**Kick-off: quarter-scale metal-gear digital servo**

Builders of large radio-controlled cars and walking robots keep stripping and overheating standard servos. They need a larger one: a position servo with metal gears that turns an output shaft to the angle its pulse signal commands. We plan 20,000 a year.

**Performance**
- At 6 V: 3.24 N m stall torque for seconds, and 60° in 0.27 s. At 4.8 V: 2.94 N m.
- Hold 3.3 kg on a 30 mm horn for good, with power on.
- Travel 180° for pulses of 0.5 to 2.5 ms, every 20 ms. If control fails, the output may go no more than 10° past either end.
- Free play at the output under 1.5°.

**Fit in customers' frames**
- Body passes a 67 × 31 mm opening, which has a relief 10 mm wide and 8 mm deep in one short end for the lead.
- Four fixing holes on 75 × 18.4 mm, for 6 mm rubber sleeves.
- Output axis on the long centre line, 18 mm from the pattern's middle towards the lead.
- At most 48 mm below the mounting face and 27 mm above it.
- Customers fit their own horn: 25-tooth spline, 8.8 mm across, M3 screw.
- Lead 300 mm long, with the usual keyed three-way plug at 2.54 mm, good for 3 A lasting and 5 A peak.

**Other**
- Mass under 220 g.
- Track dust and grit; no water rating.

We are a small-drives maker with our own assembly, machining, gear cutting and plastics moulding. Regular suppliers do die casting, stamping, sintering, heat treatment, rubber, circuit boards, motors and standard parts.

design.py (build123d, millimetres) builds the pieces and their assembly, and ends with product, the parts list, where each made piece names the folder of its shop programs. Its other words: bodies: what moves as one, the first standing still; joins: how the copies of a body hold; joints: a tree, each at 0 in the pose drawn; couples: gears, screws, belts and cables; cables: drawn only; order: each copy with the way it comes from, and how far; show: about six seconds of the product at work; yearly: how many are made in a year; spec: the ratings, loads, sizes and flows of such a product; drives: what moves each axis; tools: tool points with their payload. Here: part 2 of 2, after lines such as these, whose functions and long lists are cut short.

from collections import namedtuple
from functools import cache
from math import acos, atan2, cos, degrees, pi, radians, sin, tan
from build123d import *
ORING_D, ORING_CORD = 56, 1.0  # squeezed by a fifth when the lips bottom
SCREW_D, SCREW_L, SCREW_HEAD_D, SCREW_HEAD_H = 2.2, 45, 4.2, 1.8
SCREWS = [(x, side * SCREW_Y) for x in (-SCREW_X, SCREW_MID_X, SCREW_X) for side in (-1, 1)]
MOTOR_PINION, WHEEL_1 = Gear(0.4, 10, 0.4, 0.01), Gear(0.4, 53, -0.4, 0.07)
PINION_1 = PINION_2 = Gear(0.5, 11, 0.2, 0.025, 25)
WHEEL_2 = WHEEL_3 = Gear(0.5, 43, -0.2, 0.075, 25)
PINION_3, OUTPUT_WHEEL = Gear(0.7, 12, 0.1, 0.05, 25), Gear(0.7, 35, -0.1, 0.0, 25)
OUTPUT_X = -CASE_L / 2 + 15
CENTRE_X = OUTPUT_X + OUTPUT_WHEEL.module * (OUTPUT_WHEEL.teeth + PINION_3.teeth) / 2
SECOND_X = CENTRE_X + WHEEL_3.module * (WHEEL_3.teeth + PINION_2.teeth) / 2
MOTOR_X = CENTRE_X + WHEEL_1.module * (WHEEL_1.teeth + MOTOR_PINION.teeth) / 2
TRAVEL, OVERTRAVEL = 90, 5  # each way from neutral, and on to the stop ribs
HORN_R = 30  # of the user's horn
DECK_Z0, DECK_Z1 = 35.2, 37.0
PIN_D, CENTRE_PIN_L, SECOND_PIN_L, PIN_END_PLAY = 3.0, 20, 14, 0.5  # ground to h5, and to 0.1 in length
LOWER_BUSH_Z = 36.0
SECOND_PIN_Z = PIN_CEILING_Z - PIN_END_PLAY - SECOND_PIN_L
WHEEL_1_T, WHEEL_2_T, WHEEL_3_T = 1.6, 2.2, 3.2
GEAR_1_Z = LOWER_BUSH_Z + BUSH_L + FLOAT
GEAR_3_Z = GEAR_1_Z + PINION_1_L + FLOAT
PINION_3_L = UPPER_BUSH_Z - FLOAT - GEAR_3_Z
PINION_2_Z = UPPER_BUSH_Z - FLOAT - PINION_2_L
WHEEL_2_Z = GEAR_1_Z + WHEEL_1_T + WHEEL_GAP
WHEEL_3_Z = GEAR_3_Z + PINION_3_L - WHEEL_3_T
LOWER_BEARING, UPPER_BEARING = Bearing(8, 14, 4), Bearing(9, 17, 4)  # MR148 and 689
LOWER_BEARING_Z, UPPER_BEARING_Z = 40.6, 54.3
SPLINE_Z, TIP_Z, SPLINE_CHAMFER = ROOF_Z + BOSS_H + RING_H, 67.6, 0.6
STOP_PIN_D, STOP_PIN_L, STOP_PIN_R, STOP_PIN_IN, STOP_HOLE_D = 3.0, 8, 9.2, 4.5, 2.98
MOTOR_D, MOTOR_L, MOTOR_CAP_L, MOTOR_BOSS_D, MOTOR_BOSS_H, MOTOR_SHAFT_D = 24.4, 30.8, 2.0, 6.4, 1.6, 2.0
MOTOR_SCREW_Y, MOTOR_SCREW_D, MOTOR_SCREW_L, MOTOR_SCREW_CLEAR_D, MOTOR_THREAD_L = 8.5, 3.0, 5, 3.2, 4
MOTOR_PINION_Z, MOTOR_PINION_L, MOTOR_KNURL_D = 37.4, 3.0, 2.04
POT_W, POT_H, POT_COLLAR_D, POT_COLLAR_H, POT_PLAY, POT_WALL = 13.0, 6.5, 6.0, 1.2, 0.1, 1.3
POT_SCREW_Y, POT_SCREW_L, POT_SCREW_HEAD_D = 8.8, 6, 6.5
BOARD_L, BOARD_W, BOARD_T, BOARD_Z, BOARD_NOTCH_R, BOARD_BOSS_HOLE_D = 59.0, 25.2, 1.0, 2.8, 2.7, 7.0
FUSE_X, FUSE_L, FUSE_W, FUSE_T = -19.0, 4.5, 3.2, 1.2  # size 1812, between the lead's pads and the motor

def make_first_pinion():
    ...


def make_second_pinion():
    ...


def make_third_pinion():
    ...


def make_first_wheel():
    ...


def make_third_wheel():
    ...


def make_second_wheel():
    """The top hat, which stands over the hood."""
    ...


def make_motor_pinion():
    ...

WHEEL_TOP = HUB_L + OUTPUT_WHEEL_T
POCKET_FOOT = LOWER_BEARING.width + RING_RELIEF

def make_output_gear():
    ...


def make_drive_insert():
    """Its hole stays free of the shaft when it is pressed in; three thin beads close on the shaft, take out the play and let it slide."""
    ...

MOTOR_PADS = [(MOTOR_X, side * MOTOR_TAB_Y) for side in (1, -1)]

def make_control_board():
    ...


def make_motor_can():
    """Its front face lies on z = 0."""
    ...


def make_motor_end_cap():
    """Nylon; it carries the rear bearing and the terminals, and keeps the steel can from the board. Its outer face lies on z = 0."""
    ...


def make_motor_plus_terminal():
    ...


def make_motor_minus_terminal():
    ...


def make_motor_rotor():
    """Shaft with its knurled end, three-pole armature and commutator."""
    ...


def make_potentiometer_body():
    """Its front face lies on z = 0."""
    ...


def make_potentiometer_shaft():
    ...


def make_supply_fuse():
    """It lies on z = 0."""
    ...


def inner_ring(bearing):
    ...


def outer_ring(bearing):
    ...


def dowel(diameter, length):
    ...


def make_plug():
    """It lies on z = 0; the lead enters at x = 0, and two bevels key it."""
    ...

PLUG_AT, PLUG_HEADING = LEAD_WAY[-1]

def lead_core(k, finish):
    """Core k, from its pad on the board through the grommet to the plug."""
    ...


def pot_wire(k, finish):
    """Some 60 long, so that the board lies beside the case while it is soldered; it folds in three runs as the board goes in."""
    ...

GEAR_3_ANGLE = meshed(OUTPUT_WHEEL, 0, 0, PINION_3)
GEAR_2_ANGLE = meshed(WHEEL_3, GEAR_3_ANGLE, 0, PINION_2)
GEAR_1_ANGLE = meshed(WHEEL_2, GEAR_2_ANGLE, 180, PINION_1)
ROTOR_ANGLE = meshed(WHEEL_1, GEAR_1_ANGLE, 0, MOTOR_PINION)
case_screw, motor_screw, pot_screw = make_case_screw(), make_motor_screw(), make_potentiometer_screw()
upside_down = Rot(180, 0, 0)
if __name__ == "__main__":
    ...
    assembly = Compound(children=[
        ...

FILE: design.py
        Location((CENTRE_X, 0, LOWER_BUSH_Z)) * dowel(PIN_D, CENTRE_PIN_L),  # Centre pin-1
        Location((SECOND_X, 0, SECOND_PIN_Z)) * dowel(PIN_D, SECOND_PIN_L),  # Second pin-1
        Location((MOTOR_X, 0, DECK_Z0)) * make_motor_can(),  # Motor can-1
        Location((MOTOR_X, 0, DECK_Z0 - MOTOR_L)) * make_motor_end_cap(),  # Motor end cap-1
        Location((*MOTOR_PADS[0], DECK_Z0 - MOTOR_L)) * make_motor_plus_terminal(),  # Motor plus terminal-1
        Location((*MOTOR_PADS[1], DECK_Z0 - MOTOR_L)) * make_motor_minus_terminal(),  # Motor minus terminal-1
        Location((MOTOR_X, 0, DECK_Z0)) * make_motor_rotor(),  # Motor rotor-1
        *[Location((MOTOR_X, side * MOTOR_SCREW_Y, DECK_Z1)) * motor_screw for side in (-1, 1)],  # Motor screw
        Location((MOTOR_X, 0, MOTOR_PINION_Z), ROTOR_ANGLE) * make_motor_pinion(),  # Motor pinion-1
        Location((CENTRE_X, 0, GEAR_1_Z), GEAR_1_ANGLE) * make_first_wheel(),  # First wheel-1
        Location((CENTRE_X, 0, GEAR_1_Z), GEAR_1_ANGLE) * make_first_pinion(),  # First pinion-1
        Location((SECOND_X, 0, WHEEL_2_Z), GEAR_2_ANGLE) * make_second_wheel(),  # Second wheel-1
        Location((SECOND_X, 0, PINION_2_Z), GEAR_2_ANGLE) * make_second_pinion(),  # Second pinion-1
        Location((CENTRE_X, 0, WHEEL_3_Z), GEAR_3_ANGLE) * make_third_wheel(),  # Third wheel-1
        Location((CENTRE_X, 0, GEAR_3_Z + PINION_3_L), GEAR_3_ANGLE) * upside_down * make_third_pinion(),  # Third pinion-1
        Location((OUTPUT_X, 0, LOWER_BEARING_Z)) * make_output_gear(),  # Output gear-1
        Location((OUTPUT_X - STOP_PIN_R, 0, LOWER_BEARING_Z + WHEEL_TOP - STOP_PIN_IN)) * dowel(STOP_PIN_D, STOP_PIN_L),  # Stop pin-1
        Location((OUTPUT_X, 0, LOWER_BEARING_Z + POCKET_FOOT)) * make_drive_insert(),  # Drive insert-1
        Location((OUTPUT_X, 0, LOWER_BEARING_Z)) * inner_ring(LOWER_BEARING),  # Lower bearing inner ring-1
        Location((OUTPUT_X, 0, LOWER_BEARING_Z)) * outer_ring(LOWER_BEARING),  # Lower bearing outer ring-1
        Location((OUTPUT_X, 0, UPPER_BEARING_Z)) * inner_ring(UPPER_BEARING),  # Upper bearing inner ring-1
        Location((OUTPUT_X, 0, UPPER_BEARING_Z)) * outer_ring(UPPER_BEARING),  # Upper bearing outer ring-1
        Location((OUTPUT_X, 0, DECK_Z0)) * make_potentiometer_body(),  # Potentiometer body-1
        Location((OUTPUT_X, 0, DECK_Z0)) * make_potentiometer_shaft(),  # Potentiometer shaft-1
        *[Location((OUTPUT_X, side * POT_SCREW_Y, DECK_Z0 - POT_H)) * upside_down * pot_screw for side in (-1, 1)],  # Potentiometer screw
        Location((0, 0, BOARD_Z)) * make_control_board(),  # Control board-1
        Location((FUSE_X, 0, BOARD_Z + BOARD_T)) * make_supply_fuse(),  # Supply fuse-1
        Location((*PLUG_AT[:2], 0), degrees(atan2(PLUG_HEADING[1], PLUG_HEADING[0]))) * make_plug(),  # Plug-1
    ])

UP, DOWN = [0, 0, 1], [0, 0, -1]
CASE = {"material": "PA6-GF30", "finish": "#26262a plastic"}
BRASS = {"material": "brass C360", "finish": "brass"}
STEEL = {"material": "case-hardening steel 16MnCr5", "finish": "steel"}
HARD = {"material": "bearing steel 100Cr6", "finish": "steel"}
MOTOR = "brushed DC motor 370, 6 V, 11000 rpm, 27 mN m and 5.4 A at stall, nylon end cap, knurled 2 mm shaft"
POTENTIOMETER = "servo potentiometer 5k linear, 13 mm, 220 degrees"
PIN = f"hardened ground pin {PIN_D:g} h5, length within 0.1,"
LOWER_BALLS, UPPER_BALLS = "ball bearing MR148ZZ 8x14x4", "ball bearing 689ZZ W4 9x17x4"


def hinge(name, body, x, z):
    return {"name": name, "type": "hinge", "on": "case", "moves": body, "at": [x, 0, z], "axis": UP}


def mesh(follows, drive, wheel, its_pinion, between):
    return {"follows": follows, "drive": drive, "ratio": -wheel.teeth / its_pinion.teeth, "between": between}


def put(copies, way=None, travel=0):
    return {"put": copies, "from": way, "travel": travel} if way else {"put": copies}


product = {
    "name": "Metal-gear digital servo, 33 kg cm",
    "yearly": 20000,
    "pieces": {
        "Top case": {"folder": "top_case", **CASE},
        "Middle case": {"folder": "middle_case", **CASE},
        "Bottom cover": {"folder": "bottom_cover", **CASE},
        "Grommet": {"folder": "grommet", "material": "rubber NBR", "finish": "black rubber"},
        "Output gear": {"folder": "output_gear", "material": "phosphor bronze", "finish": "bronze"},
        "Drive insert": {"folder": "drive_insert", "material": "PA6", "finish": "#e8dfb8 plastic"},
        "First wheel": {"folder": "first_wheel", **BRASS},
        "Second wheel": {"folder": "second_wheel", **BRASS},
        "Third wheel": {"folder": "third_wheel", "material": "alloy steel 42CrMo4", "finish": "steel"},
        "First pinion": {"folder": "first_pinion", **STEEL},
        "Second pinion": {"folder": "second_pinion", **STEEL},
        "Third pinion": {"folder": "third_pinion", **STEEL},
        "Motor pinion": {"folder": "motor_pinion", **BRASS},
        "Pin bush": {"folder": "pin_bush", **BRASS},
        "Control board": {"folder": "control_board", "material": "FR4", "finish": "green"},
        "Motor can": {"bought": MOTOR, "material": "steel DC01", "finish": "zinc steel", "grams": 39,
                      "threads": [{"male": False, "d": MOTOR_SCREW_D, "pitch": 0.5, "from": [0, y, 0], "to": [0, y, -MOTOR_THREAD_L]} for y in (-MOTOR_SCREW_Y, MOTOR_SCREW_Y)]},
        "Motor end cap": {"bought": MOTOR, "material": "PA6", "finish": "black plastic", "grams": 1.9},
        "Motor plus terminal": {"bought": MOTOR, "material": "brass C260", "finish": "brass"},
        "Motor minus terminal": {"bought": MOTOR, "material": "brass C260", "finish": "brass"},
        "Motor rotor": {"bought": MOTOR, "material": "hardened shaft steel", "finish": "steel", "grams": 17},
        "Potentiometer body": {"bought": POTENTIOMETER, "material": "PBT-GF30", "finish": "black plastic", "grams": 2.5},
        "Potentiometer shaft": {"bought": POTENTIOMETER, **BRASS, "grams": 1.8},
        "Lower bearing inner ring": {"bought": LOWER_BALLS, **HARD, "grams": 0.7},
        "Lower bearing outer ring": {"bought": LOWER_BALLS, **HARD, "grams": 1.3},
        "Upper bearing inner ring": {"bought": UPPER_BALLS, **HARD, "grams": 1.0},
        "Upper bearing outer ring": {"bought": UPPER_BALLS, **HARD, "grams": 2.4},
        "Centre pin": {"bought": f"{PIN} {CENTRE_PIN_L} long", **HARD},
        "Second pin": {"bought": f"{PIN} {SECOND_PIN_L} long", **HARD},
        "Stop pin": {"bought": f"hardened ground dowel pin ISO 8734 {STOP_PIN_D:g}x{STOP_PIN_L}", **HARD},
        "Case screw": {"bought": f"TAPPING {SCREW_D}x{SCREW_L}", "finish": "blackened steel"},
        "Motor screw": {"bought": f"ISO7045 M3x{MOTOR_SCREW_L}"},
        "Potentiometer screw": {"bought": f"washer-head tapping screw {SCREW_D}x{POT_SCREW_L}", "material": "cold-heading steel C10C", "finish": "zinc steel",
                                "threads": [{"male": True, "d": SCREW_D, "pitch": -0.8, "from": [0, 0, 0], "to": [0, 0, -POT_SCREW_L]}]},
        "Case O-ring": {"bought": f"O-ring {ORING_D} x {ORING_CORD:g} NBR 70", "material": "rubber NBR", "finish": "black rubber"},
        "Supply fuse": {"bought": "resettable fuse PPTC 1812, 8 V, holds 2 A and trips at 4 A, 0.08 ohm at most", "material": "FR4", "finish": "black plastic", "grams": 0.05},
        "Plug": {"bought": "JR servo plug for supply and signal, 6 V, 3 A and 5 A peak, 3 ways at 2.54, keyed, crimped to its lead", "material": "PA6", "finish": "black plastic", "grams": 0.6},
    },
    "bodies": {
        "case": ["Middle case-1"],
        "output": ["Output gear-1", "Stop pin-1", "Drive insert-1", "Potentiometer shaft-1", "Lower bearing outer ring-1", "Upper bearing inner ring-1"],
        "third gear": ["Third wheel-1", "Third pinion-1"],
        "second gear": ["Second wheel-1", "Second pinion-1"],
        "first gear": ["First wheel-1", "First pinion-1"],
        "rotor": ["Motor rotor-1", "Motor pinion-1"],
    },
    "joins": [
        ["First pinion-1", "First wheel-1", "press"],
        ["Second pinion-1", "Second wheel-1", "press"],
        ["Third pinion-1", "Third wheel-1", "press"],
        ["Motor pinion-1", "Motor rotor-1", "press"],
        ["Stop pin-1", "Output gear-1", "press"],
        ["Drive insert-1", "Output gear-1", "press"],
        ["Lower bearing inner ring-1", "Middle case-1", "press"],
        ["Upper bearing outer ring-1", "Top case-1", "press"],
        ["Pin bush-1", "Middle case-1", "press"],  # the bushes' knurl is drawn at its mean diameter
        ["Pin bush-2", "Top case-1", "press"],
        ["Pin bush-3", "Top case-1", "press"],
        ["Control board-1", "Motor plus terminal-1", "solder"],
        ["Control board-1", "Motor minus terminal-1", "solder"],
        ["Supply fuse-1", "Control board-1", "solder"],
    ],
    "joints": [
        {**hinge("output", "output", OUTPUT_X, UPPER_BEARING_Z), "range": [-TRAVEL, TRAVEL]},
        hinge("gear 3", "third gear", CENTRE_X, WHEEL_3_Z),
        hinge("gear 2", "second gear", SECOND_X, WHEEL_3_Z),
        hinge("gear 1", "first gear", CENTRE_X, GEAR_1_Z + WHEEL_1_T),
        hinge("motor", "rotor", MOTOR_X, DECK_Z0),
    ],
    "couples": [
        mesh("gear 3", "output", OUTPUT_WHEEL, PINION_3, ["Third pinion-1", "Output gear-1"]),
        mesh("gear 2", "gear 3", WHEEL_3, PINION_2, ["Second pinion-1", "Third wheel-1"]),
        mesh("gear 1", "gear 2", WHEEL_2, PINION_1, ["First pinion-1", "Second wheel-1"]),
        mesh("motor", "gear 1", WHEEL_1, MOTOR_PINION, ["Motor pinion-1", "First wheel-1"]),
    ],
    # On 6 V the controller limits the motor to 3.9 A: 19.5 mN m x 236 x 0.73 is 3.36 N m, for the rated 3.24.
    # On 4.8 V lead, fuse, bridge and shunt leave it 3.66 A and 3.15 N m, for the rated 2.94. Unloaded, 60 degrees take 0.22 s on 6 V and 0.29 s on 4.8 V. The controller keeps the range; the stop pin meets its ribs 5 degrees beyond it.
    "drives": [{"joint": "output", "by": ["Motor can-1", "Motor rotor-1"], "rated": 1.0, "peak": 3.24, "speed": 222, "brake": False}],
    # The servo is sold without a horn. It carries this load for good at HORN_R (0.97 N m); at 100 the load stalls it, which it bears for seconds.
    "tools": [{"on": "Output gear-1", "at": [OUTPUT_X - HORN_R, 0, TIP_Z], "payload_kg": 3.3}],
    # Rails: VCC, 4.8 to 6 V and 3.9 A at stall, from the receiver's battery by the red and brown cores (20 AWG) and the supply fuse;
    #        3.3 V, 10 mA, from regulator U2, for controller U1 and the potentiometer.
    # Motor: H-bridge of four MOSFETs (over 10 A each); its terminals are soldered straight into the board. Both low sides on: it brakes.
    #        U1 reads its current at shunt R9, sums the winding's heat from it, and folds back to 1.2 A when that is too much; 1 N m takes 1.2 A and leaves 1.6 W to the case.
    # Potentiometer: three wires to the board, its wiper to U1's converter.
    # Command: 0.5 to 2.5 ms every 20 ms on the orange core. There is no stop button: the user cuts the supply.
    # The first three cables are the joined cores of one flat lead
    "cables": [lead_core(1, "#f58a2a plastic"), lead_core(0, "#d8281e plastic"), lead_core(-1, "#8a4038 plastic"),
               pot_wire(1, "red plastic"), pot_wire(0, "white plastic"), pot_wire(-1, "black plastic")],
    "order": [
        *[{"group": f"{n.lower()} gear", "steps": [put([f"{n} wheel-1"]), put([f"{n} pinion-1"], way, 12)]}
          for n, way in (("First", UP), ("Second", UP), ("Third", DOWN))],
        {"group": "motor", "steps": [put(["Motor can-1", "Motor end cap-1", "Motor plus terminal-1", "Motor minus terminal-1", "Motor rotor-1"]), put(["Motor pinion-1"], UP, 8)]},
        {"group": "output", "steps": [put(["Output gear-1"]), put(["Stop pin-1"], UP, 22), put(["Drive insert-1"], DOWN, 12)]},
        {"group": "top", "steps": [put(["Top case-1"]), put(["Pin bush-2", "Pin bush-3"], DOWN, 22),
                                   put(["Upper bearing inner ring-1", "Upper bearing outer ring-1"], DOWN, 24)]},
        {"group": "cover", "steps": [put(["Bottom cover-1"]), put(["Case O-ring-1"], UP, 5)]},
        {"group": "board", "steps": [put(["Control board-1"]), put(["Supply fuse-1"], UP, 5)]},  # comes soldered
        put(["Middle case-1"]),
        put(["Pin bush-1"], UP, 14),
        put(["Potentiometer body-1", "Potentiometer shaft-1"], DOWN, 50),  # with its three wires on
        put(["Potentiometer screw-1", "Potentiometer screw-2"], DOWN, 36),
        put(["@motor"], DOWN, 42),
        put(["Motor screw-1", "Motor screw-2"], UP, 26),
        put(["Centre pin-1", "Second pin-1"], UP, 24),
        put(["@first gear"], UP, 22),
        put(["Lower bearing inner ring-1", "Lower bearing outer ring-1"], UP, 12),  # pressed on by its inner ring
        put(["@second gear"], UP, 20),
        put(["@output"], UP, 20),
        put(["@third gear"], UP, 28),
        # Teeth and pins are greased here; the grease is no piece
        put(["Case O-ring-2"], UP, 34),
        put(["@top"], UP, 34),
        put(["Grommet-1"], DOWN, 10),
        put(["@board"], DOWN, 8),
        put(["@cover"], DOWN, 8),
        put([f"Case screw-{k + 1}" for k in range(len(SCREWS))], DOWN, 50),
        # The plug comes on its lead, which is drawn through the grommet and soldered before the board goes in
        put(["Plug-1"], UP, 10),
    ],
    "show": [{"move": {"output": TRAVEL}, "seconds": 1.2}, {"move": {"output": -TRAVEL}, "seconds": 2},
             {"move": {"output": TRAVEL / 2}, "seconds": 1.6}, {"move": {"output": 0}, "seconds": 1.2}],
    "spec": {"grams": 198.5, "volts": 6, "watts": 23.4, "size": [None, None, TIP_Z],
             "loads": [{"joint": "output", "newton_metres": 3.24}],
             "mates": [["Output gear-1", "M3"]]},
}
